We are a consumer brand selling radio-control helicopters and spares, made for us under contract. We need a standard-size digital RC servo to set the tail rotor pitch on our 600 to 700 class machines.

1. Volume: 20,000 a year.
2. Price: 28 euros or less ex works, complete with horn and linkage ball.
3. Stall torque: 0.54 N m at 6 V and 0.44 N m at 4.8 V. At 6 V it must push the linkage with 39 N (4 kg).
4. Speed: 1200 degrees a second at 6 V, running free.
5. Travel: at least 60 degrees each way from neutral.
6. Free play at the horn: 0.5 degree at most, gears only.
7. Mounting: the body drops into a 41 x 20.5 mm opening in the frame. Four fixing points, 48 x 10 mm apart, take rubber dampers that need 4.5 mm holes.
8. Height: at most 29 mm below the mounting face and 27 mm above it, linkage ball included.
9. Mass: 70 g at most, with horn and ball.
10. Horn and linkage: our spare horns have a 25-tooth spline, 5.9 mm across, and an M3 screw. Our pushrod ends snap on a 4.75 mm ball.
11. Electrical: three-way plug at 2.54 mm pitch; supply 4.8 to 6 V; command pulse 1 to 2 ms, neutral at 1520 microseconds.
12. Climate: works from -20 to +60 C, outdoors and dry.
13. Jammed linkage: 10 seconds at full command must not burn it out.
14. Service: an owner can change the gears with a screwdriver, without soldering.

---

## What the numbers ask for

0.54 N m and 39 N put the ball at 0.54 / 39 = 13.8 mm from the shaft. 1200 degrees a second is 200 rpm.

The 20.5 mm opening is the hard limit. A 20.1 mm body leaves 0.2 mm a side, and 1.4 mm walls leave 17.3 mm inside. The motor and every gear must fit in that.

Three cases govern: stall with the pushrod square to the shaft, a cold start at -20 C, and a jam at +60 C.

## Motor and ratio

A bought coreless motor, 17 x 20 mm, gives 8 mN m at stall and 18,000 rpm at 6 V. Its ironless winding has no cogging to disturb small corrections.

- Ratio: 46/14 x 46/14 x 34/11 x 40/15 = 89.
- Speed: 18,000 / 89 = 202 rpm, or 1214 degrees a second.
- Torque: 8 mN m x 89 x 0.76 = 0.54 N m. The 0.76 assumes about 93% for each greased mesh.
- At 4.8 V the motor gives 6.4 mN m, so the output gives 0.43 N m. The motor must give 0.44 / (89 x 0.76) = 6.5 there, or 8.2 at 6 V, at the same speed; current and loads rise by 2.5%. That leaves no margin, so the 0.76 must be measured before the motor is settled.

| Choice | Taken | Alternative | Why it loses |
|---|---|---|---|
| Motor position | upright at one end | lying along the case | 23.7 mm with its shaft leaves 13.6 of 37.3 mm, and it needs a right-angle mesh |
| Meshes | four | three, keeping the last at 2.67 | the other two need 5.8:1 each; on 9 mm centres the pinion is 2.7 mm at its pitch circle, with almost no metal round a 2 mm shaft |
| Case round the motor | aluminium | moulded plastic | 3.1 W through 1.4 mm of nylon over 716 mm² adds about 20 K |
| Teeth of the last mesh | hobbed, left as hardened | ground, with less play | grinding 40,000 toothed pieces a year, 80,000 with the third mesh, works against the price, but play demands it |

## Four meshes in a narrow box

Three shaft lines lie on the centre plane, 9 and 11 mm apart. The output gear is 16.56 mm over its teeth, which the hollow, 17.0 mm wide at that height, just takes. Gears 1 and 3 share a centre pin. Gear 2 is a hat standing over the motor pinion on a tower of the gear deck, so it needs no shaft line of its own.

The first two meshes are module 0.3, the last two 0.4. At stall the last mesh carries 0.54 / 0.008 = 67.5 N. With friction its pinion sees 0.54 / 2.67 / 0.93 / 0.003 = 73 N and an estimated root stress of 290 MPa, still to be tested, so these gears are case-hardened steel. The motor pinion sees only 0.008 / 0.0021 = 3.8 N and can be brass.

The last mesh bends the 2 mm centre pin most. Its tooth force is 67.5 / cos 20° = 72 N, and 72 x 4.7 x 4.0 / 8.7 = 155 N mm, or about 200 MPa; the third wheel's mesh adds about a tenth. The pin is a hardened needle roller.

## Cold closes the last mesh

The 11 mm centres are set by moulded parts. At worst they close by:

- moulded seats, 0.030 mm (estimate);
- runout of two unground gears, 0.040 mm;
- growth in hardening, 0.011 mm;
- 40 K of cooling, 11 x 28e-6 x 40 = 0.012 mm.

That makes 0.093 mm. Each gear of this mesh is therefore hobbed 0.04 mm thin. The flanks then allow 0.08 / (2 tan 20°) = 0.11 mm, and the tips reach the roots at 0.10 mm.

The price is play. At the output the four meshes give 0.57 + 0.13 + 0.06 + 0.02 = 0.78 degree, over the 0.5 asked. The potentiometer reads the output shaft itself, so the powered servo still corrects the horn's true angle, but it cannot hold the horn still within the play.

The same causes close the 9 mm centres by 0.089 mm, where the third mesh allows only 0.04 / (2 tan 20°) = 0.055 and the fine ones 0.075. Ground, the last mesh could be thinned by half, for 0.29 + 0.13 + 0.06 + 0.02 = 0.50 degree, but seats and heat can also open it by 0.030 + 0.012 = 0.042 mm, which adds 2 x 0.042 x tan 20° / 8 = 0.0038 rad, or 0.22 degree. So the last two meshes must be ground and the gear shafts seated in bored metal instead of mouldings; the play, the fine teeth and closer pin fits have then to be worked out.

## Carrying the pushrod

Two 6 x 10 x 3 mm ball bearings stand 12.2 mm apart, and the ball's centre is 11.5 mm above the upper one.

- Upper: 39 x 23.7 / 12.2 + 72 x 6.5 / 12.2 = 114 N.
- Lower: 39 x 11.5 / 12.2 + 72 x 5.7 / 12.2 = 70 N.

Both sums take the forces at their least favourable directions. The static rating is about 218 N.

The upper bearing sits in the top case, the lower in the deck. The deck's corners fit tight on the top case's screw posts and pass its side loads to them. The closed case nips the deck by 0.04 mm.

The controller allows 90 degrees each way. At 100 degrees a lug on the output gear meets shoulders in the top case. At stall the contact is 0.54 / 0.006 = 90 N on 2.9 mm², about 31 MPa.

## Heat, feedback and lead

The motor stands in a 17.05 mm seat in the aluminium. After 2 s of stall the controller cuts the duty to a fifth, from 15.6 to 3.1 W.

An acetal fork in the shaft's foot pinches the potentiometer blade, without lash, and slides endwise. The board lies under the motor, soldered to its two tags; a foam pad presses it up against the brush cap and two legs of the deck. Three looped wires join it to the potentiometer. The flat three-core lead leaves through a rubber grommet squeezed in the lower seam.

## Materials and processes at 20,000 a year

| Piece | Material | Process | What it asks of the shape |
|---|---|---|---|
| Top case, bottom cover, deck, horn | PA6-GF30 | injection moulded | draft, cored posts, crush ribs at bearings |
| Middle case | aluminium 6063-T6 | extruded, sawn, milled, drilled, tapped, anodised | one section, open screw ports, a solid web for the deck's screws |
| Wheels and pinions 1 to 3 | 16MnCr5 | turned, hobbed, hardened, press seats ground, pinion bores lapped | pinion seats below the tooth roots |
| Output gear | 16MnCr5 | metal injection moulded blank, hobbed, hardened, journals ground | stock on the journals |
| Motor pinion, bushes | brass C360 | turned; pinion hobbed | through bores |
| Second pin | 16MnCr5 | turned, hardened, ground | knurled foot |
| Coupler | acetal | moulded | springy jaws |
| Linkage ball | stainless 303 | turned, socket broached | drilled pilot |
| Grommet | NBR | rubber moulded | slot tight on the lead |
| Board | FR4 | etched, placed, reflowed | corners notched round the screw posts |
| Pad; label and seal | foam; PET | die cut | flat outlines |

Motor, potentiometer, bearings, centre pin, screws, nut and plugged lead are bought.

## Assembly and owner service

One bush, the second pin, lower bearing, potentiometer and motor go on the deck. The middle case slides up over the motor, two screws fix the deck to it while a jig holds the deck true to the upper rebate, and the board is soldered from below. Centre pin, gear 1, gear 2, output gear and gear 3 drop in from above with grease. The top case, with the other two bushes and the upper bearing, presses on, then the cover and four 2 x 30 mm screws close the stack. The horn comes last.

For service, the horn and four case screws come out, the top case pulls off, and the output gear and three compound gears lift out in reverse order. The motor pinion is pressed on and stays. No wire is touched, but the top case grips the deck's corners: pulled hard, it would lift a loose deck with the motor and load the board's solder joints. A cracked joint could fail in flight, so two M1.6 x 8 screws hold the deck down on a web of the middle case, with 3.4 mm of thread in the aluminium. Their sunk heads pass 0.3 mm under the first wheel, so thread locker secures them, and they stay in when the gears are changed.

## Check against the brief

| Need | Verdict |
|---|---|
| 1 Volume | the processes chosen suit 20,000 a year; capacity to lap 60,000 compound gears and grind 80,000 toothed pieces is still to be worked out |
| 2 Price | not costed; extrusion and moulding serve it, ground teeth and metal seats will not, so it must be costed with them before release |
| 3 Torque, force | 0.54 N m and 39 N at 6 V by calculation, no margin: to be tested. At 4.8 V missed by about 2%, 0.43 N m |
| 4 Speed | 1214 degrees/s calculated for 1200, without the drag of the train: about 0.09 mN m at the motor uses up the difference. Drag to be measured; if it is more, the motor must turn faster |
| 5 Travel | met, 90 degrees each way for 60 |
| 6 Play | missed, 0.78 degree; about 1.1 estimated with pin play |
| 7 Mounting | body, 40.1 x 20.1 mm, and holes, 4.5 mm at 48 x 10, met. The grommet stands out 2.4 mm, so the servo goes in tilted, lead end first, as standard servos do. Its slant above the grommet, whose top is 5.9 mm up, is √(40.1² + 5.9²) = 40.5 mm and passes the 41; to be tested in the frame, whose thickness takes some of the rest |
| 8 Height | met, 25.6 of 29 mm below and 24.2 of 27 mm above |
| 9 Mass | not shown: 61 g budgeted, but a piece-by-piece estimate gives 65 g of the 70, which leaves 5 g for the metal seats; to be worked out with them and weighed |
| 10 Horn, ball | met: 25 teeth, 5.9 mm across, M3 screw, 4.75 mm ball |
| 11 Electrical | plug met, three-way at 2.54 mm; supply from 4.8 to 6 V and command to be tested |
| 12 Climate | last mesh has 0.10 mm for 0.093, the third only 0.055 and the fine ones 0.075 for 0.089, missed at worst; the metal seats and ground teeth must first give the room, with the fine teeth reworked, and then be tested cold and hot |
| 13 Jam | not shown: 2 x 15.6 + 8 x 3.1 = 56 J goes in over 10 s; the winding's temperature from +60 C is to be worked out, then tested |
| 14 Service | missed for the motor pinion, which is pressed on (buyer: may the spare set omit it?); for the other gears to be tested, with the pull on the deck and the reopened plastic threads |

Two weak spots remain. The stops are not made for a run into them at full speed: the blow must be worked out and the top case's shoulders sized for it. The stepped seams are not waterproof, which dry use does not ask.

The model that follows still lacks the ground meshes, the metal seats with their fits, and the stronger motor that 4.8 V asks for. All of them hold up its release, and so does the buyer's answer on the motor pinion.

design.py (build123d, millimetres) builds the pieces and their assembly, and ends with product, the parts list, where each made piece names the folder of its shop programs. Its other words: bodies: what moves as one, the first standing still; joins: how the copies of a body hold; joints: a tree, each at 0 in the pose drawn; stops: copies that meet at the end of a range; couples: gears, screws, belts and cables; cables: drawn only; order: each copy with the way it comes from, and how far; show: about six seconds of the product at work; stands: false if it is held, hung or bolted down; mounted: what a wall, door or bench holds; yearly: how many are made in a year; spec: the ratings, loads, sizes and flows of such a product; drives: what moves each axis; tools: tool points with their payload. Part 1 of 2:

FILE: design.py
"""Standard-size digital tail servo: coreless motor, four steel spur meshes, aluminium middle case, star horn with linkage ball."""

from functools import cache
from math import acos, atan2, cos, degrees, dist, hypot, pi, radians, sin, sqrt, tan

from build123d import *


# Case. Heights count from the underside of the bottom cover, and the shells are drawn at their height.
WIDTH, LENGTH, HEIGHT = 20.1, 40.1, 37.3
CORNER_R = 1.2
WALL, INNER_R = 1.4, 0.6
DRAFT = 0.6
LOWER_SEAM, UPPER_SEAM = 5.4, 20.4
RIM, RIM_CHAMFER, REBATE, REBATE_R, PLAY = 0.55, 0.2, 0.8, 1.5, 0.05  # stepped joints: the three sections are screwed face to face
INNER_W, INNER_L = WIDTH - 2 * WALL, LENGTH - 2 * WALL
LEAD_IN = 0.3

# The three shaft lines, all on the centre plane
OUTPUT_Y = 10
CENTRE_Y = OUTPUT_Y - 11
MOTOR_Y = CENTRE_Y - 9

# Case screws: thread-forming, 2 x 30, JIS pan head
SCREW_X, SCREW_Y = 7.5, 17.7
SCREW_D, SCREW_L, SCREW_HEAD_D, SCREW_HEAD_H = 2, 30, 3.5, 1.3
SCREW_CLEAR, SCREW_PILOT, SCREW_BOSS_D = 2.2, 1.8, 4
PILOT_Z, PILOT_DEPTHS = 24.9, {-SCREW_Y: 8.5, SCREW_Y: 7.4}  # cored up to the roof at each end
SCREWS = [(i * SCREW_X, k * SCREW_Y) for i in (-1, 1) for k in (-1, 1)]

# Top case
ROOF_W, ROOF_END_Y, EAVE_Z = 13.4, -16.2, 32.8
SHOULDER = [(-LENGTH / 2, 32.2), (9.5, 36.1), (LENGTH / 2, 33.3)]  # y, z of the arched side walls
SHOULDER_R, EDGE_R = 14, 1
BLEND = [(-7, 0.15), (6.7, 1), (8.4, 1), (9.9, 0.6)]  # y and reach of the blend between shoulder and roof
BOSS_FOOT_D, BOSS_TOP_D, BOSS_Z, BOSS_BLEND = 16, 13.8, 38.6, 0.8
ROOF_WALL = 1.1
EAR_SPAN, EAR_Z, EAR_T, EAR_R, EAR_W = 54.4, 25.6, 2.1, 1.8, 19.8
MOUNT_X, MOUNT_Y, MOUNT_D, MOUNT_SLOT = 10, 48, 4.5, 2.4  # standard servo mount, 48 x 10
RIB_T, RIB_H, RIB_R = 1, 1.7, 0.35
SHAFT_HOLE = 7.5
CRUSH_RIBS, CRUSH_R, CRUSH_PRESS, CRUSH_ROOM = 12, 0.6, 0.1, 0.1  # ribs that grip each bearing; press and room on the diameter
LABEL_W, LABEL_L, LABEL_R, LABEL_T, LABEL_Y = 10.2, 14.4, 0.8, 0.2, -6.9

# Middle case
GROOVES, GROOVE_Z, GROOVE_PITCH, GROOVE_W, GROOVE_DEPTH = 3, 8.3, 2.5, 1.2, 0.3
SEAT_D, SEAT_WALL, PORT_SLIT, LUG_D = 17.05, 1.4, 1.4, 4.6  # motor seat and screw ports
LEDGE_Y = INNER_L / 2 - 1.2  # the thicker end wall carries the deck and presses on the grommet
WEB_Y = 1  # the solid web between the motor seat and the electronics ends here and takes the deck's screws

# Bottom cover
FLOOR, FOOT_R = 1.1, 0.6
NOTCH_X, NOTCH_DEPTH, NOTCH_R = 5.3, 1.4, 2
STEP_Z = 2.2  # inside of the corner steps, clear of the board
SEAL_W, SEAL_H, SEAL_R, SEAL_T, SEAL_Z = 13.4, 4.8, 0.6, 0.1, 3.2

# Board, pad, grommet, lead
BOARD_Z, BOARD_T, BOARD_W, BOARD_L = 2.4, 0.8, 16.8, 36.4
PAD_W, PAD_L, PAD_R, PAD_T = 15, 28, 1, 2  # squeezed by a third, it holds the board up against the brush cap and the legs of the deck
CORE_D = 1.3
WIRE_D, WIRE_LOOP_Y, WIRE_LOOP_Z = 0.7, 5, 9.5
LEAD_Z = BOARD_Z + BOARD_T + CORE_D / 2
GROMMET_W, GROMMET_H, GROMMET_L = 7, 4, 2.4
NECK_W, NECK_H, FLANGE_T, SQUEEZE = 5.6, 2 * (LOWER_SEAM - LEAD_Z), 0.9, 0.5  # the closed case squeezes neck and flange onto the lead
LEAD_GRIP = 0.1  # the slot is this much tighter than the lead
PLUG_L, PLUG_W, PLUG_T, PLUG_PITCH = 15, 7.9, 2.7, 2.54  # three-way servo plug, 2.54 pitch
PLUG_GRIP_L, PLUG_GRIP_T, PLUG_WINDOW_X, PLUG_WINDOW_L, CONTACT_W = 4, 2, 8.3, 2.2, 1.7
PLUG_CUT, LANCE_L, LANCE_SLIT = 0.35, 3.5, 0.25
PLUG_AT, PLUG_ANGLE = (-23.3, 119.2), 203

# Motor: coreless, 17 x 20
MOTOR_D, MOTOR_L, MOTOR_SHAFT, MOTOR_SHAFT_L = 17, 20, 2, 3.7
MOTOR_BOSS_D, MOTOR_BOSS_H, MOTOR_SCREW_X, MOTOR_TAPPED = 6, 1, 6, 2.2
TERMINAL_X, TERMINAL_D, TERMINAL_L = 5.5, 1, 1.3
CAP_L, CAP_BOSS_D, CAP_WELL_D, CAP_WELL = 1.8, 7, 3.2, 0.6  # plastic brush cap: the board seats on its boss, and a well round each tag takes the solder
CUP_D, CUP_L, CUP_T, CUP_Z = 14.6, 14, 0.7, -17

# Gear deck
DECK_Z, DECK_T, DECK_W, DECK_L = 23.4, 1.5, 17, 37
DECK_TOP = DECK_Z + DECK_T
TOWER_D, TOWER_FLAT, TOWER_ROOF, TOWER_TOP = 8, 1.8, 27.4, 30.7  # carries the hat gear over the motor pinion
HOUSING_D, HOUSING_RELIEF_D, HOUSING_RELIEF = 12.8, 8.6, 0.2  # holds the lower bearing in the plane of the plate
WAIST_X, WAIST_Y = 7.6, 4.5  # four places between the wheels, counted from the centre pin, where the top case bears on the deck
DOWEL_D, DOWEL_L, DOWEL_POST_D, DOWEL_CORE_L = 1.3, 2.5, 3, 8  # two dowels tie the deck's seats to those of the top case
DOWEL_RIBS, DOWEL_PRESS, DOWEL_ROOM = 3, 0.07, 0.06  # crush ribs grip them without splitting the posts
DOWELS = [(k * WAIST_X, CENTRE_Y + WAIST_Y) for k in (-1, 1)]
DECK_NIP, POST_PRESS = 0.04, 0.02  # the closed case nips the deck, whose four corners seat on the screw posts and pass the side loads of the gears to them
GATE_ROOM = 0.8  # the deck ends this much short at the motor, so that its gate's stub clears the top case
FOOT_T, LEG_X, LEG_Y, LEG_W, LEG_T = 1.1, 3.8, 16.45, 2.2, 1.8  # feet on the middle case, and two legs down to the board
SPOT_D, SPOT_DEPTH = 3.6, 0.2  # under the heads of the motor screws
DECK_SCREWS = [(k * 6, CENTRE_Y) for k in (-1, 1)]  # M1.6, they hold the deck down when the top case is pulled off
DECK_SCREW_L, DECK_BOSS_D, DECK_SPOT = 8, 3.8, 0.7  # the heads are sunk to clear the first wheel
DECK_TAPPED, DECK_DRILLED, DECK_CORE_D = 4, 5.2, 1.25
PIN_D, PIN_CHAMFER, CENTRE_PIN_L, HAT_PIN_L, HAT_PIN_FOOT = 2, 0.2, 11.8, 7.8, 2.5  # the centre pin is a DIN 5402 needle roller
PIN_BORE = 2.015  # hardening and the press of the wheel close it a little, so each compound gear is lapped back to this size
BUSH_D, BUSH_L, BUSH_BORE, BUSH_CHAMFER, BUSH_SEAT, BUSH_BOSS_D = 3.6, 1.6, 2.005, 0.2, 3.57, 5.6
LOW_BUSH_Z, TOP_BUSH_Z, PIN_ROOM = 24.2, 34.5, 0.2
HAT_PIN_Z = TOWER_TOP - HAT_PIN_FOOT

# Potentiometer
POT_D, POT_H, POT_FLANGE_T, POT_SCREW_X, POT_BUSH_D, POT_BUSH_H = 9.6, 5, 0.8, 6.6, 5, 1.4
POT_Z, POT_SHAFT, POT_BLADE, POT_BLADE_L, POT_TOP = 20.8, 3, 1.5, 2.9, 25.2
POT_LUG_PITCH, POT_LUG_Y, POT_LUG_L = 2, 4, 2
SMALL_SCREW, POT_SCREW_L, MOTOR_SCREW_L, POT_PILOT, POT_BOSS_D = 1.6, 4, 3, 1.4, 3.4

# Coupler: an acetal fork in the foot of the output shaft. Its jaws pinch the blade with 2 N, so that it turns without lash and slides endwise.
POCKET_W, POCKET_L, POCKET_R, POCKET_DEPTH = 3.3, 3.6, 0.3, 4.9
COUPLER_W, COUPLER_HEAD, COUPLER_PRESS = 2.6, 1.5, 0.08
JAW_L, JAW_T, JAW_ROOM, JAW_PAD, JAW_BITE = 3.2, 0.8, 0.15, 1, 0.04

# Solder holes and outline of the board
MOTOR_HOLES = [(k * TERMINAL_X, MOTOR_Y) for k in (-1, 1)]
LEAD_HOLES = [(k * 2, 14) for k in (-1, 0, 1)]  # ground, supply, signal
POT_HOLES = [(7.1, 12 + k * 1.6) for k in (-1, 0, 1)]  # ground, wiper, 3.3 V
MOTOR_HOLE_D, LEAD_HOLE_D, POT_HOLE_D = 1.2, 1, 0.6
BOARD_NOTCH, BOARD_NOTCH_R, GROMMET_NOTCH_Y = 5.2, 2.2, 17.2

# Gears: module, teeth, profile shift, backlash. 46/14 x 46/14 x 34/11 x 40/15 = 89 to 1.
# Every mesh has backlash for moulded centres and teeth left as hardened, but at worst only the last has enough to run free in the cold.
FINE_PINION, FINE_WHEEL = (0.3, 14, 0.3, 0.03), (0.3, 46, -0.3, 0.03)  # first and second mesh
PINION_2, WHEEL_3 = (0.4, 11, 0.4, 0.02), (0.4, 34, -0.4, 0.02)
PINION_3, OUTPUT_WHEEL = (0.4, 15, 0.3, 0.04), (0.4, 40, -0.3, 0.04)
PRESSURE_ANGLE = 20
PRESS, MOTOR_PRESS = 0.02, 0.02  # interference on the diameter
MOTOR_PINION_Z, MOTOR_PINION_B = 24.8, 2.3
WHEEL_1_B, PINION_1_B, WHEEL_2_B, PINION_2_B, WHEEL_3_B, PINION_3_B, OUTPUT_B = 1, 2, 1, 2.4, 2, 3.5, 3  # face widths
SMALL_SPIGOT, LARGE_SPIGOT = 3.4, 4.8  # pinion seats in the wheels
HAT_D, HAT_BORE, HAT_H, HAT_CROWN = 10, 8.5, 4.5, 1.2
END_PLAY = 0.05
GEAR_1_Z = LOW_BUSH_Z + BUSH_L + END_PLAY
GEAR_3_Z = GEAR_1_Z + WHEEL_1_B + PINION_1_B + END_PLAY
GEAR_2_Z = TOWER_TOP + END_PLAY + HAT_CROWN - HAT_H

# Output gear
OUTPUT_Z, SHAFT_PLAY = 29, 0.1  # the end play keeps the case screws from loading the bearings
BEARING_BORE, BEARING_D, BEARING_B = 6, 10, 3  # two MR106ZZ
LOW_BEARING_Z, TOP_BEARING_Z, HUB_D = 22.5, 34.7, 7
JOURNAL_D = BEARING_BORE - 0.01  # slides into the inner rings
DISH_D, DISH_DEPTH, HUB_CORE_D, HUB_CORE_L = 12.4, 1, 2.6, 5.5  # core out the wheel and the hub
SPLINE_TEETH, SPLINE_D, SPLINE_ROOT, SPLINE_L, SHAFT_TOP = 25, 5.9, 5.3, 3, 41.8  # 25-tooth servo spline, 5.9 across, M3
TRAVEL, OVERRUN = 90, 10  # the controller's limit each way from neutral, and the braking room from there to the stops
LUG_ARC, LUG_H, LUG_FOOT_R, LUG_TOP_R = 24, 2.4, 7, 6.45  # the stop lug on the wheel
STOP_R, STOP_T, STOP_Z = 5.3, 2.2, 32.3  # the shoulders that it meets; the upper bearing passes between them
HORN_SCREW_D, HORN_SCREW_L, HORN_HEAD_D, HORN_HEAD_H = 3, 5, 5.5, 2  # M3, JIS pan head
TAP_DEPTH, TAP_DRILLED = 5, 6

# Star horn and linkage ball
ARMS, HORN_Z, ARM_T, ARM_TIP_R, VALLEY_R, HORN_EDGE = 6, 44.5, 2.3, 2.45, 7.5, 0.35
HOLE_RADII, HOLE_D, BALL_HOLE_D = (7.8, 10.8, 13.8), 1.4, 2.1
HORN_HUB_D, HORN_WEB, RING_D, RING_H, RECESS_D = 9, 1, 8.6, 0.5, 6.5
SOCKET_DEPTH, SOCKET_PRESS = 2.9, 0.02  # a push fit on the spline
HORN_ANGLE = 4.8  # two of the 2.4 degree steps that six arms on 25 teeth give
BALL_D, BALL_Z, BALL_TOP, BALL_NECK_D, BALL_COVE_R, BALL_COLLAR_D = 4.75, 3.2, 5.25, 2.8, 0.5, 3.6  # 4.75 helicopter linkage ball, M2
BALL_COVE_Z = BALL_Z - sqrt((BALL_D / 2 + BALL_COVE_R) ** 2 - (BALL_NECK_D / 2 + BALL_COVE_R) ** 2)
STUD_D, STUD_L, STUD_PLAIN, HEX_AF, HEX_DEPTH, HEX_DRILLED = 2, 4.4, 1.5, 1.5, 1.6, 1.9
NUT_AF, NUT_H = 4, 1.6  # ISO 4032 M2

BASE, HANGING = (Align.CENTER, Align.CENTER, Align.MIN), (Align.CENTER, Align.CENTER, Align.MAX)


def level(z):
    return Plane.XY.offset(z)


def lean(height):
    """What the draft takes off a wall over this height."""
    return height * tan(radians(DRAFT))


def polar(r, angle):
    return r * cos(radians(angle)), r * sin(radians(angle))


def tip_d(gear):
    module, teeth, shift, _ = gear
    return module * (teeth + 2 + 2 * shift)


def root_d(gear):
    module, teeth, shift, _ = gear
    return module * (teeth - 2.5 + 2 * shift)


def toothed(gear):
    """Outline of involute teeth, one of them on +x."""
    module, teeth, shift, backlash = gear
    alpha, pitch_r = radians(PRESSURE_ANGLE), module * teeth / 2
    base_r, root_r, tip_r = pitch_r * cos(alpha), root_d(gear) / 2, tip_d(gear) / 2
    thick = module * (pi / 2 + 2 * shift * tan(alpha)) - backlash
    start_r = max(base_r, root_r)

    def half(r):
        roll = acos(min(base_r / r, 1))
        return degrees(thick / (2 * pitch_r) + tan(alpha) - alpha - tan(roll) + roll)

    radii = [start_r + (tip_r - start_r) * f for f in (0, 0.15, 0.4, 0.7, 1)]
    with BuildSketch(mode=Mode.PRIVATE) as outline:
        with BuildLine():
            for k in range(teeth):
                mid, pitch = k * 360 / teeth, 360 / teeth
                for side in (-1, 1):
                    Spline(*[polar(r, mid + side * half(r)) for r in radii])
                    if root_r < start_r:
                        Line(polar(root_r, mid + side * half(start_r)), polar(start_r, mid + side * half(start_r)))
                ThreePointArc(*[polar(tip_r, mid + a) for a in (-half(tip_r), 0, half(tip_r))])
                ThreePointArc(*[polar(root_r, mid + a) for a in (half(start_r), pitch / 2, pitch - half(start_r))])
        make_face()
    return outline.sketch


def serrated(play=0.0):
    """Outline of the output spline."""
    tooth = ((SPLINE_ROOT, -0.42), (SPLINE_D, -0.1), (SPLINE_D, 0.1), (SPLINE_ROOT, 0.42))  # diameter, share of the pitch
    with BuildSketch(mode=Mode.PRIVATE) as outline:
        Polygon(*[polar(d / 2 + play, (k + share) * 360 / SPLINE_TEETH) for k in range(SPLINE_TEETH) for d, share in tooth], align=None)
    return outline.sketch


def turned(*corners):
    """The half section (radius, z) of a round piece, ready to revolve."""
    with BuildSketch(Plane.XZ, mode=Mode.PRIVATE) as section:
        Polygon(*corners, align=None)
    return section.sketch


def mouth(d, z, way, size=LEAD_IN):
    """The lead-in cone of a hole that starts at z and runs up (1) or down (-1)."""
    with BuildPart(mode=Mode.PRIVATE) as cone:
        revolve(turned((0, z), (d / 2 + size, z), (d / 2 - 0.1, z + way * (size + 0.1)), (0, z + way * (size + 0.1))), Axis.Z)
    return cone.part


def corner_posts(d):
    """Four posts of this diameter round the case screws, each filled out into its corner."""
    reach = 2
    with BuildSketch(mode=Mode.PRIVATE) as posts:
        with GridLocations(2 * SCREW_X + reach, 2 * SCREW_Y + reach, 2, 2):
            RectangleRounded(d + reach, d + reach, d / 2)
    return posts.sketch


def lip(z, way):
    """The lip that enters a rebate of the middle case, up (1) or down (-1) from the seam at z."""
    with BuildPart(mode=Mode.PRIVATE) as tongue:
        with BuildSketch(level(z)):
            RectangleRounded(WIDTH - 2 * (RIM + PLAY), LENGTH - 2 * (RIM + PLAY), REBATE_R)
        extrude(amount=way * REBATE)
        chamfer(tongue.faces().sort_by(Axis.Z)[-1 if way > 0 else 0].edges(), LEAD_IN)
    return tongue.part


def ribbed_seat(d, depth, ribs=CRUSH_RIBS, press=CRUSH_PRESS, room=CRUSH_ROOM, lead_in=LEAD_IN):
    """The room for a round piece that enters at z = 0 and goes up, or down if the depth is negative, between crush ribs."""
    with BuildPart(mode=Mode.PRIVATE) as seat:
        with BuildSketch():
            Circle((d + room) / 2)
            with PolarLocations((d - press) / 2 + CRUSH_R, ribs, start_angle=90):
                Circle(CRUSH_R, mode=Mode.SUBTRACT)
        extrude(amount=depth)
        add(mouth(d - press, 0, 1 if depth > 0 else -1, lead_in))
    return seat.part


def cross_recess(top, span, depth):
    """The cross recess of a screw head whose crown is at top."""
    with BuildPart(mode=Mode.PRIVATE) as recess:
        for plane in (Plane.XZ, Plane.YZ):
            with BuildSketch(plane):
                Polygon((-span / 2, top), (-span / 8, top - depth), (span / 8, top - depth), (span / 2, top), align=None)
            extrude(amount=span / 9, both=True)
    return recess.part


# ---------------------------------------------------------------- case


def shoulders(width, drop=0.0):
    """All that lies under the arch of the side walls."""
    with BuildPart(mode=Mode.PRIVATE) as arch:
        with BuildSketch(Plane.YZ) as side:
            Polygon((-LENGTH / 2, 0), (LENGTH / 2, 0), *[(y, z - drop) for y, z in reversed(SHOULDER)], align=None)
            fillet(side.vertices().sort_by(Axis.Y)[-1], SHOULDER_R)
        extrude(amount=width / 2, both=True)
    return arch.part


def roof(inset=0.0, edge_r=EDGE_R):
    """The ridge over the compound gears, bevelled along both sides and at the motor end."""
    side, end = ((a - b) / (HEIGHT - EAVE_Z) for a, b in ((WIDTH / 2, ROOF_W / 2), (LENGTH / 2, -ROOF_END_Y)))
    foot = EAVE_Z - 14
    with BuildPart(mode=Mode.PRIVATE) as ridge:
        for z in (foot, HEIGHT - inset):
            x = ROOF_W / 2 + side * (HEIGHT - z) - inset * hypot(1, side)
            y = ROOF_END_Y - end * (HEIGHT - z) + inset * hypot(1, end)
            with BuildSketch(level(z)):
                Polygon((-x, y), (x, y), (x, OUTPUT_Y), (-x, OUTPUT_Y), align=None)
        loft(ruled=True)
        if edge_r:
            fillet([e for e in ridge.edges() if e.center().Y < OUTPUT_Y - 1 and e.center().Z > foot + 1], edge_r)
    return ridge.part


def shoulder_blends():
    """Fills the crease between each shoulder and the bevel of the roof. Its edges lie just under both faces."""
    side, sunk, arch = (WIDTH - ROOF_W) / 2 / (HEIGHT - EAVE_Z), 0.03, shoulders(WIDTH)
    with BuildPart(mode=Mode.PRIVATE) as blends:
        for y, reach in BLEND:
            z = max(point.Z for point, _ in arch.find_intersection_points(Axis((0, y, 0), (0, 0, 1)))) - sunk
            x, up = ROOF_W / 2 + side * (HEIGHT - z) - sunk, Vector(-side, 1).normalized() * reach
            with BuildSketch(Plane.XZ.offset(-y)):
                with BuildLine():
                    TangentArc((x + reach, z), (x + up.X, z + up.Y), tangent=(-1, 0))
                    Polyline((x + up.X, z + up.Y), (x - 1, z - 1), (x + reach, z))
                make_face()
        loft(ruled=True)
        mirror(about=Plane.YZ)
    return blends.part


@cache
def top_case_skin():
    """The outside of the top case, solid. The mould parts at the underside of the ears."""
    with BuildPart(mode=Mode.PRIVATE) as walls:
        with BuildSketch(level(EAR_Z)):
            RectangleRounded(WIDTH, LENGTH, CORNER_R)
        extrude(amount=BOSS_Z - EAR_Z, taper=DRAFT)
    with BuildPart(mode=Mode.PRIVATE) as ridge:
        add(walls.part & roof())
        fillet([e for e in ridge.edges() if EAVE_Z - 0.5 < e.bounding_box().min.Z and e.bounding_box().max.Z < EAVE_Z + 1], EDGE_R)
    with BuildPart(mode=Mode.PRIVATE) as skin:
        add(walls.part)
        add(shoulders(WIDTH + 2), mode=Mode.INTERSECT)
        fillet([e for e in skin.edges() if e.bounding_box().min.Z > EAR_Z + 1], EDGE_R)
        # Bearing boss
        with BuildSketch(Plane.XZ.offset(-OUTPUT_Y)) as boss:
            Polygon((0, EAVE_Z), (BOSS_FOOT_D / 2, EAVE_Z), (BOSS_TOP_D / 2, BOSS_Z), (0, BOSS_Z), align=None)
            fillet(boss.vertices().group_by(Axis.Y)[-1].sort_by(Axis.X)[-1], EDGE_R)
        revolve(axis=Axis((0, OUTPUT_Y, 0), (0, 0, 1)))
        fillet(skin.edges(Select.NEW), BOSS_BLEND)
        split(bisect_by=Plane.XZ.offset(-ROOF_END_Y), keep=Keep.BOTTOM)
        add(ridge.part)
        add(shoulder_blends())
        # Skirt, and the lip that enters the middle case
        with BuildSketch(level(EAR_Z)):
            RectangleRounded(WIDTH, LENGTH, CORNER_R)
        extrude(amount=UPPER_SEAM - EAR_Z, taper=DRAFT)
        add(lip(UPPER_SEAM, -1))
        # Ears with their ribs
        with BuildPart() as ears:
            with BuildSketch(level(EAR_Z)):
                RectangleRounded(EAR_W, EAR_SPAN, EAR_R)
                with GridLocations(MOUNT_X, MOUNT_Y, 2, 2):
                    Circle(MOUNT_D / 2, mode=Mode.SUBTRACT)
                with GridLocations(MOUNT_X, EAR_SPAN, 2, 2):
                    Rectangle(MOUNT_SLOT, EAR_SPAN - MOUNT_Y, mode=Mode.SUBTRACT)
            extrude(amount=EAR_T)
            fillet(ears.faces().sort_by(Axis.Z)[-1].edges(), 0.25)
        with BuildPart() as ribs:
            with BuildSketch(Plane.YZ):
                Polygon((LENGTH / 2 - 0.5, EAR_Z + 1), (EAR_SPAN / 2 - 0.4, EAR_Z + 1), (EAR_SPAN / 2 - 0.4, EAR_Z + EAR_T + 0.1), (LENGTH / 2 - 0.5, EAR_Z + EAR_T + RIB_H), align=None)
                mirror(about=Plane.YZ)
            extrude(amount=RIB_T / 2, both=True)
            fillet(ribs.edges().group_by(SortBy.LENGTH)[-1], RIB_R)
    return skin.part


@cache
def top_case_room():
    """The hollow of the top case."""
    mouth_z = UPPER_SEAM - REBATE
    with BuildPart(mode=Mode.PRIVATE) as walls:
        with BuildSketch(level(mouth_z)):
            RectangleRounded(INNER_W, INNER_L, INNER_R)
        extrude(amount=HEIGHT - mouth_z, taper=DRAFT)
    with BuildPart(mode=Mode.PRIVATE) as room:
        add(walls.part & shoulders(WIDTH, ROOF_WALL))
        add(walls.part & roof(ROOF_WALL, 0))
        with Locations((0, OUTPUT_Y, OUTPUT_Z + OUTPUT_B)):
            Cone(LUG_FOOT_R + 0.3, LUG_TOP_R + 0.2, TOP_BEARING_Z - OUTPUT_Z - OUTPUT_B, align=BASE)
        # Bosses that hang from the roof: bearing, two bushes and the web between them
        with BuildSketch(level(TOP_BEARING_Z)):
            with Locations((0, OUTPUT_Y)):
                Circle(BOSS_TOP_D / 2)
            with Locations((0, CENTRE_Y), (0, MOTOR_Y)):
                Circle(BUSH_BOSS_D / 2)
            with Locations((0, MOTOR_Y)):
                Rectangle(RIB_T, OUTPUT_Y - MOTOR_Y, align=(Align.CENTER, Align.MIN))
        extrude(amount=HEIGHT - TOP_BEARING_Z, mode=Mode.SUBTRACT)
        # Screw posts, which stand on the middle case
        with BuildSketch(level(mouth_z)):
            add(corner_posts(SCREW_BOSS_D))
        extrude(amount=HEIGHT - mouth_z, taper=-DRAFT, mode=Mode.SUBTRACT)
        # Two posts for the dowels and two ribs hold the deck down
        for y, width in ((CENTRE_Y + WAIST_Y, DOWEL_POST_D), (CENTRE_Y - WAIST_Y, 1.2)):
            with BuildSketch(level(DECK_TOP - DECK_NIP)):
                with Locations((-WAIST_X - 1, y), (WAIST_X + 1, y)):
                    SlotCenterToCenter(2, width)
            extrude(amount=HEIGHT - DECK_TOP, taper=-DRAFT, mode=Mode.SUBTRACT)
        # Shoulders for the stop lug
        with BuildSketch(level(STOP_Z)):
            with Locations(Location((0, OUTPUT_Y), 90 - TRAVEL - OVERRUN - LUG_ARC / 2) * Pos(STOP_R, 0)):
                Rectangle(STOP_R, STOP_T, align=(Align.MIN, Align.MAX))
            mirror(about=Plane.YZ)
        extrude(amount=HEIGHT - STOP_Z, mode=Mode.SUBTRACT)
        # Seats and pilot holes
        with Locations((0, OUTPUT_Y, TOP_BEARING_Z)):
            add(ribbed_seat(BEARING_D, BEARING_B))
            Cylinder(SHAFT_HOLE / 2, BOSS_Z - TOP_BEARING_Z, align=BASE)
        with Locations((0, CENTRE_Y, TOP_BEARING_Z), (0, MOTOR_Y, TOP_BEARING_Z)):
            Cylinder(BUSH_SEAT / 2, TOP_BUSH_Z + BUSH_L - TOP_BEARING_Z, align=BASE)
            Cylinder(PIN_D / 2 + PIN_ROOM, TOP_BUSH_Z + BUSH_L + PIN_ROOM - TOP_BEARING_Z, align=BASE)
            add(mouth(BUSH_SEAT, 0, 1))
        hole, core = (DOWEL_D - DOWEL_PRESS) / 2 - 0.05, DOWEL_CORE_L - DOWEL_L
        with Locations(*[(x, y, DECK_TOP - DECK_NIP) for x, y in DOWELS]):
            add(ribbed_seat(DOWEL_D, DOWEL_L + 0.2, DOWEL_RIBS, DOWEL_PRESS, DOWEL_ROOM, 0.25))
            with Locations((0, 0, DOWEL_L + 0.2)):
                Cone(hole, hole - lean(core), core, align=BASE)
        for y, depth in PILOT_DEPTHS.items():
            with Locations((-SCREW_X, y, mouth_z), (SCREW_X, y, mouth_z)):
                Cone(SCREW_CLEAR / 2 + lean(PILOT_Z - mouth_z), SCREW_CLEAR / 2, PILOT_Z - mouth_z, align=BASE)
            with Locations((-SCREW_X, y, PILOT_Z), (SCREW_X, y, PILOT_Z)):
                Cone(SCREW_PILOT / 2, SCREW_PILOT / 2 - lean(depth), depth, align=BASE)
                add(mouth(SCREW_PILOT, 0, 1, (SCREW_CLEAR - SCREW_PILOT) / 2))
    return room.part


def make_top_case():
    with BuildPart() as case:
        add(top_case_skin())
        add(top_case_room(), mode=Mode.SUBTRACT)
    return case.part


def middle_section(seat_d=SEAT_D):
    """The extruded section: round motor seat, solid web for the deck's screws, room for the electronics, four open screw ports."""
    with BuildSketch(mode=Mode.PRIVATE) as room:
        with Locations((0, WEB_Y)):
            Rectangle(INNER_W, LEDGE_Y - WEB_Y, align=(Align.CENTER, Align.MIN))
        add(corner_posts(LUG_D), mode=Mode.SUBTRACT)
        fillet(room.vertices().group_by(Axis.Y)[0], 1)
        fillet([v for v in room.vertices() if v.Y > OUTPUT_Y and (abs(v.X) > INNER_W / 2 - 0.01 or v.Y > LEDGE_Y - 0.01)], 0.5)
    with BuildSketch(mode=Mode.PRIVATE) as section:
        RectangleRounded(WIDTH, LENGTH, CORNER_R)
        add(room.sketch, mode=Mode.SUBTRACT)
        with Locations((0, MOTOR_Y)):
            Circle(seat_d / 2, mode=Mode.SUBTRACT)
        for x, y in SCREWS:
            with Locations(Location((x, y), degrees(atan2(-y / SCREW_Y, -x / SCREW_X)))):
                Circle(SCREW_CLEAR / 2, mode=Mode.SUBTRACT)
                Rectangle(3, PORT_SLIT, align=(Align.MIN, Align.CENTER), mode=Mode.SUBTRACT)
    return section.sketch


def make_middle_case():
    with BuildPart() as case:
        with BuildSketch(level(LOWER_SEAM)):
            add(middle_section())
        extrude(amount=UPPER_SEAM - LOWER_SEAM)
        with BuildSketch(level(LOWER_SEAM), level(UPPER_SEAM - REBATE)):
            RectangleRounded(WIDTH - 2 * RIM, LENGTH - 2 * RIM, REBATE_R)
        extrude(amount=REBATE, mode=Mode.SUBTRACT)
        chamfer([e for end in (0, -1) for e in case.faces().sort_by(Axis.Z)[end].inner_wires()[0].edges()], RIM_CHAMFER)
        with Locations((0, MOTOR_Y)):
            add(mouth(SEAT_D, UPPER_SEAM - REBATE, -1), mode=Mode.SUBTRACT)
        # Tapped holes for the deck's screws
        with Locations(*[(x, y, UPPER_SEAM - REBATE) for x, y in DECK_SCREWS]):
            Cylinder(SMALL_SCREW / 2, DECK_TAPPED, align=HANGING, mode=Mode.SUBTRACT)
            Cylinder(DECK_CORE_D / 2, DECK_DRILLED, align=HANGING, mode=Mode.SUBTRACT)
        # Three cooling grooves in each long side
        with Locations(*[(i * WIDTH / 2, 0, GROOVE_Z + k * GROOVE_PITCH) for i in (-1, 1) for k in range(GROOVES)]):
            Box(2 * GROOVE_DEPTH, LENGTH, GROOVE_W, mode=Mode.SUBTRACT)
    return case.part


def corner_steps(inset=0.0):
    """The four corners of the bottom cover that step back for the screw heads."""
    size = 2 * (WIDTH / 2 - NOTCH_X + inset)
    with BuildSketch(mode=Mode.PRIVATE) as steps:
        with GridLocations(WIDTH, LENGTH, 2, 2):
            RectangleRounded(size, size, NOTCH_R + inset)
    return steps.sketch


@cache
def bottom_cover_skin():
    """The outside of the bottom cover, solid. The mould parts at the seam."""
    with BuildPart(mode=Mode.PRIVATE) as skin:
        with BuildSketch(level(LOWER_SEAM)):
            RectangleRounded(WIDTH, LENGTH, CORNER_R)
        extrude(amount=-LOWER_SEAM, taper=DRAFT)
        fillet(skin.faces().sort_by(Axis.Z)[0].edges(), FOOT_R)
        extrude(corner_steps(), amount=NOTCH_DEPTH, mode=Mode.SUBTRACT)
        add(lip(LOWER_SEAM, 1))
    return skin.part


@cache
def bottom_cover_room():
    """The hollow of the bottom cover."""
    top = LOWER_SEAM + REBATE
    with BuildPart(mode=Mode.PRIVATE) as room:
        with BuildSketch(level(top)):
            RectangleRounded(INNER_W, INNER_L, INNER_R)
        extrude(amount=FLOOR - top, taper=DRAFT)
        fillet(room.faces().sort_by(Axis.Z)[0].edges(), 0.4)
        extrude(corner_steps(1), amount=STEP_Z, mode=Mode.SUBTRACT)
        with BuildSketch(level(top)):
            add(corner_posts(SCREW_BOSS_D - 0.1))
        extrude(amount=STEP_Z - top, taper=-DRAFT, mode=Mode.SUBTRACT)
        with Locations(*[(x, y, NOTCH_DEPTH) for x, y in SCREWS]):
            Cone(SCREW_CLEAR / 2, SCREW_CLEAR / 2 + lean(top - NOTCH_DEPTH), top - NOTCH_DEPTH, align=BASE)
        # Notch for the grommet's neck, and a saddle under its flange
        with Locations((0, INNER_L / 2 - FLANGE_T - 0.1, 0)):
            Box(2 * NOTCH_X, WALL + FLANGE_T, LOWER_SEAM - NECK_H, align=(Align.CENTER, Align.MIN, Align.MIN), mode=Mode.SUBTRACT)
        with Locations((0, LENGTH / 2 - WALL / 2, LOWER_SEAM - NECK_H)):
            Box(NECK_W, WALL + 1, NECK_H + REBATE, align=BASE)
    return room.part


def make_bottom_cover():
    with BuildPart() as cover:
        add(bottom_cover_skin())
        add(bottom_cover_room(), mode=Mode.SUBTRACT)
    return cover.part


@cache
def deck_skin():
    """The gear deck without its holes. It stands on the wall of the motor seat and on the end wall of the middle case."""
    floor, ring = UPPER_SEAM - REBATE, SEAT_D / 2 + SEAT_WALL
    with BuildSketch(mode=Mode.PRIVATE) as plate:
        with Locations((0, GATE_ROOM / 2)):
            Rectangle(DECK_W, DECK_L - GATE_ROOM)
        add(corner_posts(SCREW_BOSS_D + 2 * (lean(DECK_Z - floor) - POST_PRESS)), mode=Mode.SUBTRACT)
    with BuildPart(mode=Mode.PRIVATE) as deck:
        with BuildSketch(level(DECK_Z)):
            add(plate.sketch)
        extrude(amount=DECK_T)
        chamfer(deck.faces().sort_by(Axis.Z)[-1].edges(), LEAD_IN)
        # Feet: a crescent round the motor, and a wall across the output end
        with BuildSketch(level(DECK_Z)):
            with Locations((0, MOTOR_Y)):
                Circle(ring)
                Circle(ring - FOOT_T, mode=Mode.SUBTRACT)
            with Locations((0, CENTRE_Y - WAIST_Y - 0.3)):
                Rectangle(DECK_W, DECK_L, align=(Align.CENTER, Align.MIN), mode=Mode.INTERSECT)
        extrude(amount=floor - DECK_Z, taper=DRAFT)
        with BuildSketch(level(DECK_Z)):
            with Locations((0, DECK_L / 2)):
                Rectangle(2 * LEG_X + LEG_W, FOOT_T, align=(Align.CENTER, Align.MAX))
                with GridLocations(2 * LEG_X, 0, 2, 1):
                    Rectangle(LEG_W, DECK_L / 2 - LEG_Y + LEG_T / 2, align=(Align.CENTER, Align.MAX))
        extrude(amount=floor - DECK_Z, taper=DRAFT)
        # Legs that hold the board down at the lead's end
        for x in (-LEG_X, LEG_X):
            with BuildSketch(level(floor)):
                with Locations((x, LEG_Y)):
                    Rectangle(LEG_W - 0.2, LEG_T - 0.1)
            extrude(amount=BOARD_Z + BOARD_T - floor, taper=DRAFT)
        # Housing of the lower bearing, the potentiometer's screw bosses, and two ribs from foot to foot
        with Locations((0, OUTPUT_Y, DECK_Z)):
            Cone(HOUSING_D / 2 - lean(DECK_Z - POT_Z), HOUSING_D / 2, DECK_Z - POT_Z, align=HANGING)
            Cylinder(HOUSING_D / 2, LOW_BEARING_Z + BEARING_B - DECK_Z, align=BASE)
            with GridLocations(2 * POT_SCREW_X, 0, 2, 1):
                Cone(POT_BOSS_D / 2 - lean(DECK_Z - POT_Z), POT_BOSS_D / 2, DECK_Z - POT_Z, align=HANGING)
        with BuildSketch(level(DECK_Z)):
            with Locations((-LEG_X, CENTRE_Y - 0.4), (LEG_X, CENTRE_Y - 0.4)):
                Rectangle(RIB_T, OUTPUT_Y - CENTRE_Y, align=(Align.CENTER, Align.MIN))
            with Locations((-LEG_X, LEG_Y), (LEG_X, LEG_Y)):
                Rectangle(LEG_W - 0.2, LEG_Y - OUTPUT_Y - 2.5, align=(Align.CENTER, Align.MAX))
        extrude(amount=POT_Z + 0.2 - DECK_Z)
        # Tower over the motor pinion, open toward gear 1
        with BuildSketch(level(DECK_TOP)):
            with Locations((0, MOTOR_Y)):
                Circle(TOWER_D / 2)
            with Locations((0, MOTOR_Y + TOWER_FLAT)):
                Rectangle(TOWER_D, TOWER_D, align=(Align.CENTER, Align.MIN), mode=Mode.SUBTRACT)
        extrude(amount=TOWER_TOP - DECK_TOP, taper=DRAFT)
        with Locations((0, CENTRE_Y, DECK_TOP)):
            Cylinder(BUSH_BOSS_D / 2, LOW_BUSH_Z + BUSH_L - 0.2 - DECK_TOP, align=BASE)
        # Bosses for the deck's screws, which stand on the web of the middle case
        with Locations(*[(x, y, DECK_Z) for x, y in DECK_SCREWS]):
            Cone(DECK_BOSS_D / 2 - lean(DECK_Z - floor), DECK_BOSS_D / 2, DECK_Z - floor, align=HANGING)
        with BuildPart() as dowels:
            with Locations(*[(x, y, DECK_Z) for x, y in DOWELS]):
                Cylinder(DOWEL_D / 2, DECK_T + DOWEL_L, align=BASE)
            chamfer(dowels.edges().group_by(Axis.Z)[-1], 0.2)
    return deck.part


@cache
def deck_room():
    """The holes that enter the deck from below."""
    with BuildPart(mode=Mode.PRIVATE) as room:
        with Locations((0, MOTOR_Y, DECK_Z)):
            Cone(MOTOR_BOSS_D / 2 + 0.05, MOTOR_BOSS_D / 2, TOWER_ROOF - DECK_Z, align=BASE)
            add(mouth(MOTOR_BOSS_D + 0.1, 0, 1))
        with Locations((-MOTOR_SCREW_X, MOTOR_Y, DECK_Z), (MOTOR_SCREW_X, MOTOR_Y, DECK_Z)):
            Cylinder(SMALL_SCREW / 2 + 0.1, DECK_T, align=BASE)
        floor = UPPER_SEAM - REBATE
        with Locations(*[(x, y, floor) for x, y in DECK_SCREWS]):
            Cone(SMALL_SCREW / 2 + 0.1 + lean(DECK_TOP - floor), SMALL_SCREW / 2 + 0.1, DECK_TOP - floor, align=BASE)
        with Locations((0, OUTPUT_Y, POT_Z)):
            Cylinder(POT_BUSH_D / 2 + 0.03, LOW_BEARING_Z - HOUSING_RELIEF - POT_Z, align=BASE)
            add(mouth(POT_BUSH_D + 0.06, 0, 1))
            with GridLocations(2 * POT_SCREW_X, 0, 2, 1):
                Cone(POT_PILOT / 2, POT_PILOT / 2 - lean(DECK_TOP - POT_Z), DECK_TOP - POT_Z - 0.4, align=BASE)
                add(mouth(POT_PILOT, 0, 1, 0.2))
    return room.part


@cache
def deck_pocket():
    """The lower bearing's seat. Its floor touches the outer ring only."""
    with BuildPart(mode=Mode.PRIVATE) as pocket:
        with Locations((0, OUTPUT_Y, LOW_BEARING_Z + BEARING_B)):
            add(ribbed_seat(BEARING_D, -BEARING_B))
        with Locations((0, OUTPUT_Y, LOW_BEARING_Z)):
            Cylinder(HOUSING_RELIEF_D / 2, HOUSING_RELIEF, align=HANGING)
    return pocket.part


def make_gear_deck():
    with BuildPart() as deck:
        add(deck_skin())
        add(deck_room(), mode=Mode.SUBTRACT)
        add(deck_pocket(), mode=Mode.SUBTRACT)
        with Locations((0, CENTRE_Y, LOW_BUSH_Z)):
            Cylinder(BUSH_SEAT / 2, BUSH_L, align=BASE, mode=Mode.SUBTRACT)
            add(mouth(BUSH_SEAT, BUSH_L - 0.2, -1), mode=Mode.SUBTRACT)
        with Locations((-MOTOR_SCREW_X, MOTOR_Y, DECK_TOP - SPOT_DEPTH), (MOTOR_SCREW_X, MOTOR_Y, DECK_TOP - SPOT_DEPTH)):
            Cylinder(SPOT_D / 2, SPOT_DEPTH, align=BASE, mode=Mode.SUBTRACT)
        with Locations(*[(x, y, DECK_TOP - DECK_SPOT) for x, y in DECK_SCREWS]):
            Cylinder(SPOT_D / 2, DECK_SPOT, align=BASE, mode=Mode.SUBTRACT)
        with Locations((0, MOTOR_Y, HAT_PIN_Z)):
            Cylinder((PIN_D - PRESS) / 2, HAT_PIN_FOOT, align=BASE, mode=Mode.SUBTRACT)
        with Locations((0, MOTOR_Y)):
            add(mouth(PIN_D - PRESS, TOWER_TOP, -1), mode=Mode.SUBTRACT)
    return deck.part


def make_label():
    with BuildPart() as label:
        with BuildSketch():
            RectangleRounded(LABEL_W, LABEL_L, LABEL_R)
        extrude(amount=LABEL_T)
    return label.part


def make_seal():
    with BuildPart() as seal:
        with BuildSketch() as outline:
            Rectangle(SEAL_W, SEAL_H)
            fillet(outline.vertices().group_by(Axis.Y)[-1], SEAL_R)
        extrude(amount=SEAL_T)
    return seal.part


# ---------------------------------------------------------------- gear train


def make_bush():
    """Knurled outside, to grip the moulding. The pin enters at the top."""
    with BuildPart() as bush:
        Cylinder(BUSH_D / 2, BUSH_L, align=BASE)
        chamfer(bush.edges().filter_by(GeomType.CIRCLE), BUSH_CHAMFER)
        Cylinder(BUSH_BORE / 2, BUSH_L, align=BASE, mode=Mode.SUBTRACT)
        add(mouth(BUSH_BORE, BUSH_L, -1), mode=Mode.SUBTRACT)
    return bush.part


def make_motor_pinion():
    with BuildPart() as pinion:
        extrude(toothed(FINE_PINION), amount=MOTOR_PINION_B)
        Cylinder((MOTOR_SHAFT - MOTOR_PRESS) / 2, MOTOR_PINION_B, align=BASE, mode=Mode.SUBTRACT)
        add(mouth(MOTOR_SHAFT - MOTOR_PRESS, 0, 1), mode=Mode.SUBTRACT)
    return pinion.part


def pinion(gear, face, seat_d, seat_l, teeth_first=False):
    """A pinion that runs greased on a gear pin. Its teeth stand on z = 0, and the seat for its wheel lies above them. The end that goes on the pin first has the lead-in."""
    with BuildPart() as piece:
        with Locations((0, 0, face)):
            Cylinder((seat_d + PRESS) / 2, seat_l, align=BASE)
        chamfer(piece.edges().sort_by(Axis.Z)[-1], 0.15)
        extrude(toothed(gear), amount=face)
        Cylinder(PIN_BORE / 2, face + seat_l, align=BASE, mode=Mode.SUBTRACT)
        add(mouth(PIN_BORE, 0, 1) if teeth_first else mouth(PIN_BORE, face + seat_l, -1), mode=Mode.SUBTRACT)
    return piece.part


def wheel(gear, face, seat_d):
    with BuildPart() as piece:
        extrude(toothed(gear), amount=face)
        Cylinder(seat_d / 2, face, align=BASE, mode=Mode.SUBTRACT)
        add(mouth(seat_d, face, -1), mode=Mode.SUBTRACT)
    return piece.part


def make_pinion_1():
    return pinion(FINE_PINION, PINION_1_B, SMALL_SPIGOT, WHEEL_1_B)


def make_pinion_2():
    return pinion(PINION_2, PINION_2_B, SMALL_SPIGOT, HAT_CROWN)


def make_pinion_3():
    return pinion(PINION_3, PINION_3_B, LARGE_SPIGOT, WHEEL_3_B, teeth_first=True)


def make_wheel_1():
    return wheel(FINE_WHEEL, WHEEL_1_B, SMALL_SPIGOT)


def make_wheel_3():
    return wheel(WHEEL_3, WHEEL_3_B, LARGE_SPIGOT)


def make_wheel_2():
    """The hat: its brim is the wheel, and its crown holds pinion 2 above the deck's tower."""
    with BuildPart() as hat:
        Cylinder(HAT_D / 2, HAT_H, align=BASE)
        chamfer(hat.edges().sort_by(Axis.Z)[-1], LEAD_IN)
        extrude(toothed(FINE_WHEEL), amount=WHEEL_2_B)
        Cylinder(HAT_BORE / 2, HAT_H - HAT_CROWN, align=BASE, mode=Mode.SUBTRACT)
        Cylinder(SMALL_SPIGOT / 2, HAT_H, align=BASE, mode=Mode.SUBTRACT)
        add(mouth(SMALL_SPIGOT, HAT_H, -1), mode=Mode.SUBTRACT)
    return hat.part


def output_shaft(stock=0.0):
    """Foot, hub, stop lug, journal and spline, with grinding stock on both journals and their shoulders. The underside of the wheel is z = 0."""
    foot, top, journal = LOW_BEARING_Z - OUTPUT_Z, SHAFT_TOP - OUTPUT_Z, JOURNAL_D / 2 + stock
    collar, shoulder, hub = foot + BEARING_B - stock, TOP_BEARING_Z - SHAFT_PLAY - OUTPUT_Z + stock, HUB_D / 2
    with BuildPart(mode=Mode.PRIVATE) as shaft:
        with BuildSketch(level(top - SPLINE_L)):
            add(serrated())
        extrude(amount=SPLINE_L)
        with Locations((0, 0, top - SPLINE_D)):
            Cone(1.5 * SPLINE_D - 0.25, SPLINE_D / 2 - 0.25, SPLINE_D, align=BASE, mode=Mode.INTERSECT)
        revolve(turned((0, foot), (JOURNAL_D / 2 - 0.2, foot), (journal, foot + LEAD_IN + 1.5 * stock), (journal, collar), (hub - 0.05, collar), (hub, 0), (hub, OUTPUT_B), (hub - 0.05, shoulder), (journal, shoulder),
                       (journal, TOP_BEARING_Z + BEARING_B - OUTPUT_Z), (SPLINE_D / 2 + 0.01, top - SPLINE_L), (0, top - SPLINE_L)), Axis.Z)
        lug = turned((hub - 0.5, OUTPUT_B), (LUG_FOOT_R, OUTPUT_B), (LUG_TOP_R, OUTPUT_B + LUG_H), (hub - 0.5, OUTPUT_B + LUG_H))
        revolve(lug.rotate(Axis.Z, 90 - LUG_ARC / 2), Axis.Z, LUG_ARC)
    return shaft.part


def output_hollow():
    """The coupler's pocket in the foot, the core hole above it, and the dish under the wheel."""
    foot = LOW_BEARING_Z - OUTPUT_Z
    with BuildPart(mode=Mode.PRIVATE) as hollow:
        with BuildSketch(level(foot)):
            RectangleRounded(POCKET_W, POCKET_L, POCKET_R)
        extrude(amount=POCKET_DEPTH)
        add(mouth(POCKET_L, foot, 1))
        with Locations((0, 0, foot + POCKET_DEPTH)):
            Cone(HUB_CORE_D / 2, HUB_CORE_D / 2 - lean(HUB_CORE_L), HUB_CORE_L, align=BASE)
        revolve(turned((HUB_D / 2, 0), (DISH_D / 2, 0), (DISH_D / 2 - 0.3, DISH_DEPTH), (HUB_D / 2 + 0.3, DISH_DEPTH)), Axis.Z)
    return hollow.part


def make_output_gear():
    top = SHAFT_TOP - OUTPUT_Z
    with BuildPart() as gear:
        extrude(toothed(OUTPUT_WHEEL), amount=OUTPUT_B)
        add(output_shaft())
        add(output_hollow(), mode=Mode.SUBTRACT)
        core, bottom = HORN_SCREW_D / 2 - 0.25, top - TAP_DRILLED
        revolve(turned((0, top), (HORN_SCREW_D / 2, top), (HORN_SCREW_D / 2, top - TAP_DEPTH), (core, top - TAP_DEPTH), (core, bottom), (0, bottom - 0.6 * core)), Axis.Z, mode=Mode.SUBTRACT)
    return gear.part


def make_coupler():
    """The back of its head is y = 0, and the jaws point to -y. They are drawn at rest, a little closer than the blade."""
    head, outer, pad, tip = (POCKET_L + COUPLER_PRESS) / 2, POCKET_L / 2 - JAW_ROOM, POT_BLADE / 2 - JAW_BITE, -COUPLER_HEAD - JAW_L
    inner, heel = outer - JAW_T, tip + 0.5 + JAW_PAD
    with BuildPart() as coupler:
        with BuildSketch():
            Polygon((0, 0), (0, -COUPLER_HEAD), (inner - 0.15, -COUPLER_HEAD), (inner, -COUPLER_HEAD - 0.15), (inner, heel + 0.2), (pad, heel), (pad, heel - JAW_PAD), (pad + LEAD_IN, tip), (outer, tip),
                    (outer, -COUPLER_HEAD), (head, 0.2 - COUPLER_HEAD), (head, -LEAD_IN), (head - LEAD_IN, 0), align=None)
            mirror(about=Plane.YZ)
        extrude(amount=COUPLER_W / 2, both=True)
    return coupler.part


def dowel(length):
    with BuildPart() as pin:
        Cylinder(PIN_D / 2, length, align=BASE)
        chamfer(pin.edges().filter_by(GeomType.CIRCLE), PIN_CHAMFER)
    return pin.part


def make_centre_pin():
    return dowel(CENTRE_PIN_L)


def make_hat_pin():
    """Its foot is knurled, to grip the tower of the deck."""
    return dowel(HAT_PIN_L)

def make_bearing_outer():
    """The outer ring with its balls, cage and two shields."""
    track, ring = (BEARING_BORE + BEARING_D) / 4, (BEARING_D - BEARING_BORE) / 8
    with BuildPart() as part:
        Cylinder(BEARING_D / 2, BEARING_B, align=BASE)
        chamfer(part.edges().filter_by(GeomType.CIRCLE), 0.1)
        Cylinder(BEARING_D / 2 - ring, BEARING_B, align=BASE, mode=Mode.SUBTRACT)
        with Locations((0, 0, BEARING_B / 2)):
            with PolarLocations(track + 0.04, 10):
                Sphere(ring + 0.02, rotation=(0, 0, 90))
        for z, thick, inside, outside in ((BEARING_B / 2 - 0.1, 0.2, -0.15, 0.15), (0.15, 0.15, 0.05 - ring, ring + 0.1), (BEARING_B - 0.3, 0.15, 0.05 - ring, ring + 0.1)):
            revolve(turned((track + inside, z), (track + outside, z), (track + outside, z + thick), (track + inside, z + thick)), Axis.Z)
    return part.part


def make_bearing_inner():
    with BuildPart() as part:
        Cylinder(BEARING_BORE / 2 + (BEARING_D - BEARING_BORE) / 8, BEARING_B, align=BASE)
        Cylinder(BEARING_BORE / 2, BEARING_B, align=BASE, mode=Mode.SUBTRACT)
        chamfer(part.edges().filter_by(GeomType.CIRCLE).sort_by(SortBy.RADIUS)[:2], 0.1)
    return part.part


# ---------------------------------------------------------------- motor, feedback and board


def make_motor():
    """The steel can hangs from its face at z = 0 and carries the magnet inside it."""
    end = CAP_L - MOTOR_L
    with BuildPart() as can:
        Cylinder(MOTOR_D / 2, -end, align=HANGING)
        chamfer(can.edges().sort_by(Axis.Z)[-1], 0.4)
        Cylinder(MOTOR_BOSS_D / 2, MOTOR_BOSS_H, align=BASE)
        bore, gap = MOTOR_SHAFT / 2 + 0.02, 0.2
        revolve(turned((0, MOTOR_BOSS_H), (bore, MOTOR_BOSS_H), (bore, CUP_Z + CUP_T + gap), (CUP_D / 2 - CUP_T - gap, CUP_Z + CUP_T + gap), (CUP_D / 2 - CUP_T - gap, CUP_Z + CUP_L + gap),
                       (CUP_D / 2 + gap, CUP_Z + CUP_L + gap), (CUP_D / 2 + gap, CUP_Z - gap), (bore, CUP_Z - gap), (bore, end), (0, end)), Axis.Z, mode=Mode.SUBTRACT)
        with Locations((-MOTOR_SCREW_X, 0), (MOTOR_SCREW_X, 0)):
            Cylinder(SMALL_SCREW / 2, MOTOR_TAPPED, align=HANGING, mode=Mode.SUBTRACT)
    return can.part


def make_brush_cap():
    """The motor's plastic end, which holds both tags. The shaft's end lies open in it, for the anvil of the pinion press."""
    seat = BOARD_Z + BOARD_T - DECK_Z
    with BuildPart() as cap:
        with Locations((0, 0, -MOTOR_L)):
            Cylinder(MOTOR_D / 2, CAP_L, align=BASE)
            chamfer(cap.edges().sort_by(Axis.Z)[0], 0.4)
            Cylinder(CAP_BOSS_D / 2, -MOTOR_L - seat, align=HANGING)
            Cylinder(MOTOR_SHAFT / 2 + 0.02, 2 * CAP_L, mode=Mode.SUBTRACT)
            with GridLocations(2 * TERMINAL_X, 0, 2, 1):
                Cylinder(CAP_WELL_D / 2, CAP_WELL, align=BASE, mode=Mode.SUBTRACT)
                Cylinder(TERMINAL_D / 2, CAP_L - 0.4, align=BASE, mode=Mode.SUBTRACT)
    return cap.part


def make_motor_tag():
    with BuildPart() as tag:
        with Locations((0, 0, -MOTOR_L - TERMINAL_L)):
            Cylinder(TERMINAL_D / 2, TERMINAL_L + CAP_L - 0.4, align=BASE)
        chamfer(tag.edges().sort_by(Axis.Z)[0], LEAD_IN)
    return tag.part


def make_motor_rotor():
    """The shaft with its ironless cup winding, which turns round the magnet."""
    with BuildPart() as rotor:
        with Locations((0, 0, 0.3 - MOTOR_L)):
            Cylinder(MOTOR_SHAFT / 2, MOTOR_L - 0.3 + MOTOR_SHAFT_L, align=BASE)
        chamfer(rotor.edges().sort_by(Axis.Z)[-1], 0.2)
        revolve(turned((0, CUP_Z), (CUP_D / 2, CUP_Z), (CUP_D / 2, CUP_Z + CUP_L), (CUP_D / 2 - CUP_T, CUP_Z + CUP_L), (CUP_D / 2 - CUP_T, CUP_Z + CUP_T), (0, CUP_Z + CUP_T)), Axis.Z)
    return rotor.part


def make_potentiometer():
    """Its flange lies against the deck at z = 0, and three lugs point down."""
    with BuildPart() as pot:
        with BuildSketch():
            SlotCenterToCenter(2 * POT_SCREW_X, POT_BOSS_D)
            with GridLocations(2 * POT_SCREW_X, 0, 2, 1):
                Circle(SMALL_SCREW / 2 + 0.1, mode=Mode.SUBTRACT)
        extrude(amount=-POT_FLANGE_T)
        with BuildSketch():
            RectangleRounded(POT_D, POT_D, 1.5)
        extrude(amount=-POT_H)
        Cylinder(POT_BUSH_D / 2, POT_BUSH_H, align=BASE)
        with Locations((0, 0, -POT_H + 1)):
            Cylinder(POT_SHAFT / 2 + 0.02, POT_H + POT_BUSH_H, align=BASE, mode=Mode.SUBTRACT)
        with Locations(*[(k * POT_LUG_PITCH, POT_LUG_Y, -POT_H - POT_LUG_L) for k in (-1, 0, 1)]):
            Box(1, 0.3, POT_LUG_L, align=BASE)
    return pot.part


def make_potentiometer_shaft():
    top = POT_TOP - POT_Z
    with BuildPart() as shaft:
        with Locations((0, 0, -POT_H + 1.05)):
            Cylinder(POT_SHAFT / 2, top + POT_H - 1.05, align=BASE)
        with Locations(*[(0, k * (POT_BLADE + POT_SHAFT) / 2, top - POT_BLADE_L) for k in (-1, 1)]):
            Box(POT_SHAFT, POT_SHAFT, POT_BLADE_L, align=BASE, mode=Mode.SUBTRACT)
        chamfer(shaft.faces().sort_by(Axis.Z)[-1].edges(), LEAD_IN)
    return shaft.part


def board_outline():
    with BuildSketch(mode=Mode.PRIVATE) as outline:
        with Locations((0, (GROMMET_NOTCH_Y - BOARD_L / 2) / 2)):
            Rectangle(BOARD_W, GROMMET_NOTCH_Y + BOARD_L / 2)
        with GridLocations(WIDTH, LENGTH, 2, 2):
            RectangleRounded(WIDTH - 2 * BOARD_NOTCH, WIDTH - 2 * BOARD_NOTCH, BOARD_NOTCH_R, mode=Mode.SUBTRACT)
    return outline.sketch


def make_board():
    with BuildPart() as board:
        with BuildSketch():
            add(board_outline())
            for holes, d in ((MOTOR_HOLES, MOTOR_HOLE_D), (LEAD_HOLES, LEAD_HOLE_D), (POT_HOLES, POT_HOLE_D)):
                with Locations(*holes):
                    Circle(d / 2, mode=Mode.SUBTRACT)
        extrude(amount=BOARD_T)
    return board.part


def make_pad():
    with BuildPart() as pad:
        with BuildSketch():
            RectangleRounded(PAD_W, PAD_L, PAD_R)
        extrude(amount=PAD_T)
    return pad.part


# ---------------------------------------------------------------- lead


def make_grommet():
    """z runs along the lead, from the outside of the case, and -y is up. Behind the rim of the middle case, neck and flange rise into its rebate."""
    with BuildPart() as grommet:
        with BuildSketch():
            RectangleRounded(GROMMET_W, GROMMET_H, 0.6)
        extrude(amount=GROMMET_L, taper=5)
        fillet(grommet.faces().sort_by(Axis.Z)[-1].edges(), 0.3)
        with BuildSketch():
            Rectangle(NECK_W, NECK_H + SQUEEZE)
        extrude(amount=-RIM - 0.1)
        with BuildSketch(level(-RIM - 0.1)):
            with Locations((0, -REBATE / 2)):
                Rectangle(NECK_W, NECK_H + REBATE + SQUEEZE)
        extrude(amount=RIM - WALL)
        with BuildSketch(level(-WALL - 0.1)):
            with Locations((0, -REBATE / 2)):
                RectangleRounded(GROMMET_W, NECK_H + REBATE + SQUEEZE, 0.5)
        extrude(amount=-FLANGE_T)
        with BuildSketch():
            SlotOverall(3 * CORE_D - LEAD_GRIP, CORE_D - LEAD_GRIP)
        extrude(amount=GROMMET_L + WALL, both=True, mode=Mode.SUBTRACT)
    return grommet.part


def make_plug():
    """It stands on edge; the cores enter at x = 0, and the contacts show in a row of windows, each behind the lance that latches it."""
    ways = [(0, PLUG_W / 2 + k * PLUG_PITCH) for k in (-1, 0, 1)]
    with BuildPart() as plug:
        Box(PLUG_L, PLUG_T, PLUG_W, align=(Align.MIN, Align.CENTER, Align.MIN))
        with Locations((0.5, -PLUG_T / 2, 0)):
            Box(PLUG_GRIP_L, PLUG_GRIP_T, PLUG_W, align=(Align.MIN, Align.MAX, Align.MIN))
        chamfer(plug.edges().filter_by(Axis.X).group_by(Axis.Y)[-1], 0.3)
        with BuildSketch(Plane.YZ):
            with Locations(*ways):
                Rectangle(CONTACT_W, CONTACT_W)
        extrude(amount=PLUG_L - 1, mode=Mode.SUBTRACT)
        with BuildSketch(Plane.YZ):
            with Locations(*ways):
                Rectangle(0.9, 0.9)
        extrude(amount=PLUG_L, mode=Mode.SUBTRACT)
        with Locations(*[(PLUG_WINDOW_X, PLUG_T / 2, z) for _, z in ways]):
            Box(PLUG_WINDOW_L, 1.2, CONTACT_W, mode=Mode.SUBTRACT)
        with Locations((PLUG_WINDOW_X, PLUG_T / 2, PLUG_W / 2)):
            Box(PLUG_WINDOW_L, 2 * PLUG_CUT, PLUG_W, mode=Mode.SUBTRACT)
        with Locations(*[(PLUG_WINDOW_X - (PLUG_WINDOW_L + LANCE_L) / 2, PLUG_T / 2, z + k * (CONTACT_W - LANCE_SLIT) / 2) for _, z in ways for k in (-1, 1)]):
            Box(LANCE_L, 1.2, LANCE_SLIT, mode=Mode.SUBTRACT)
    return plug.part
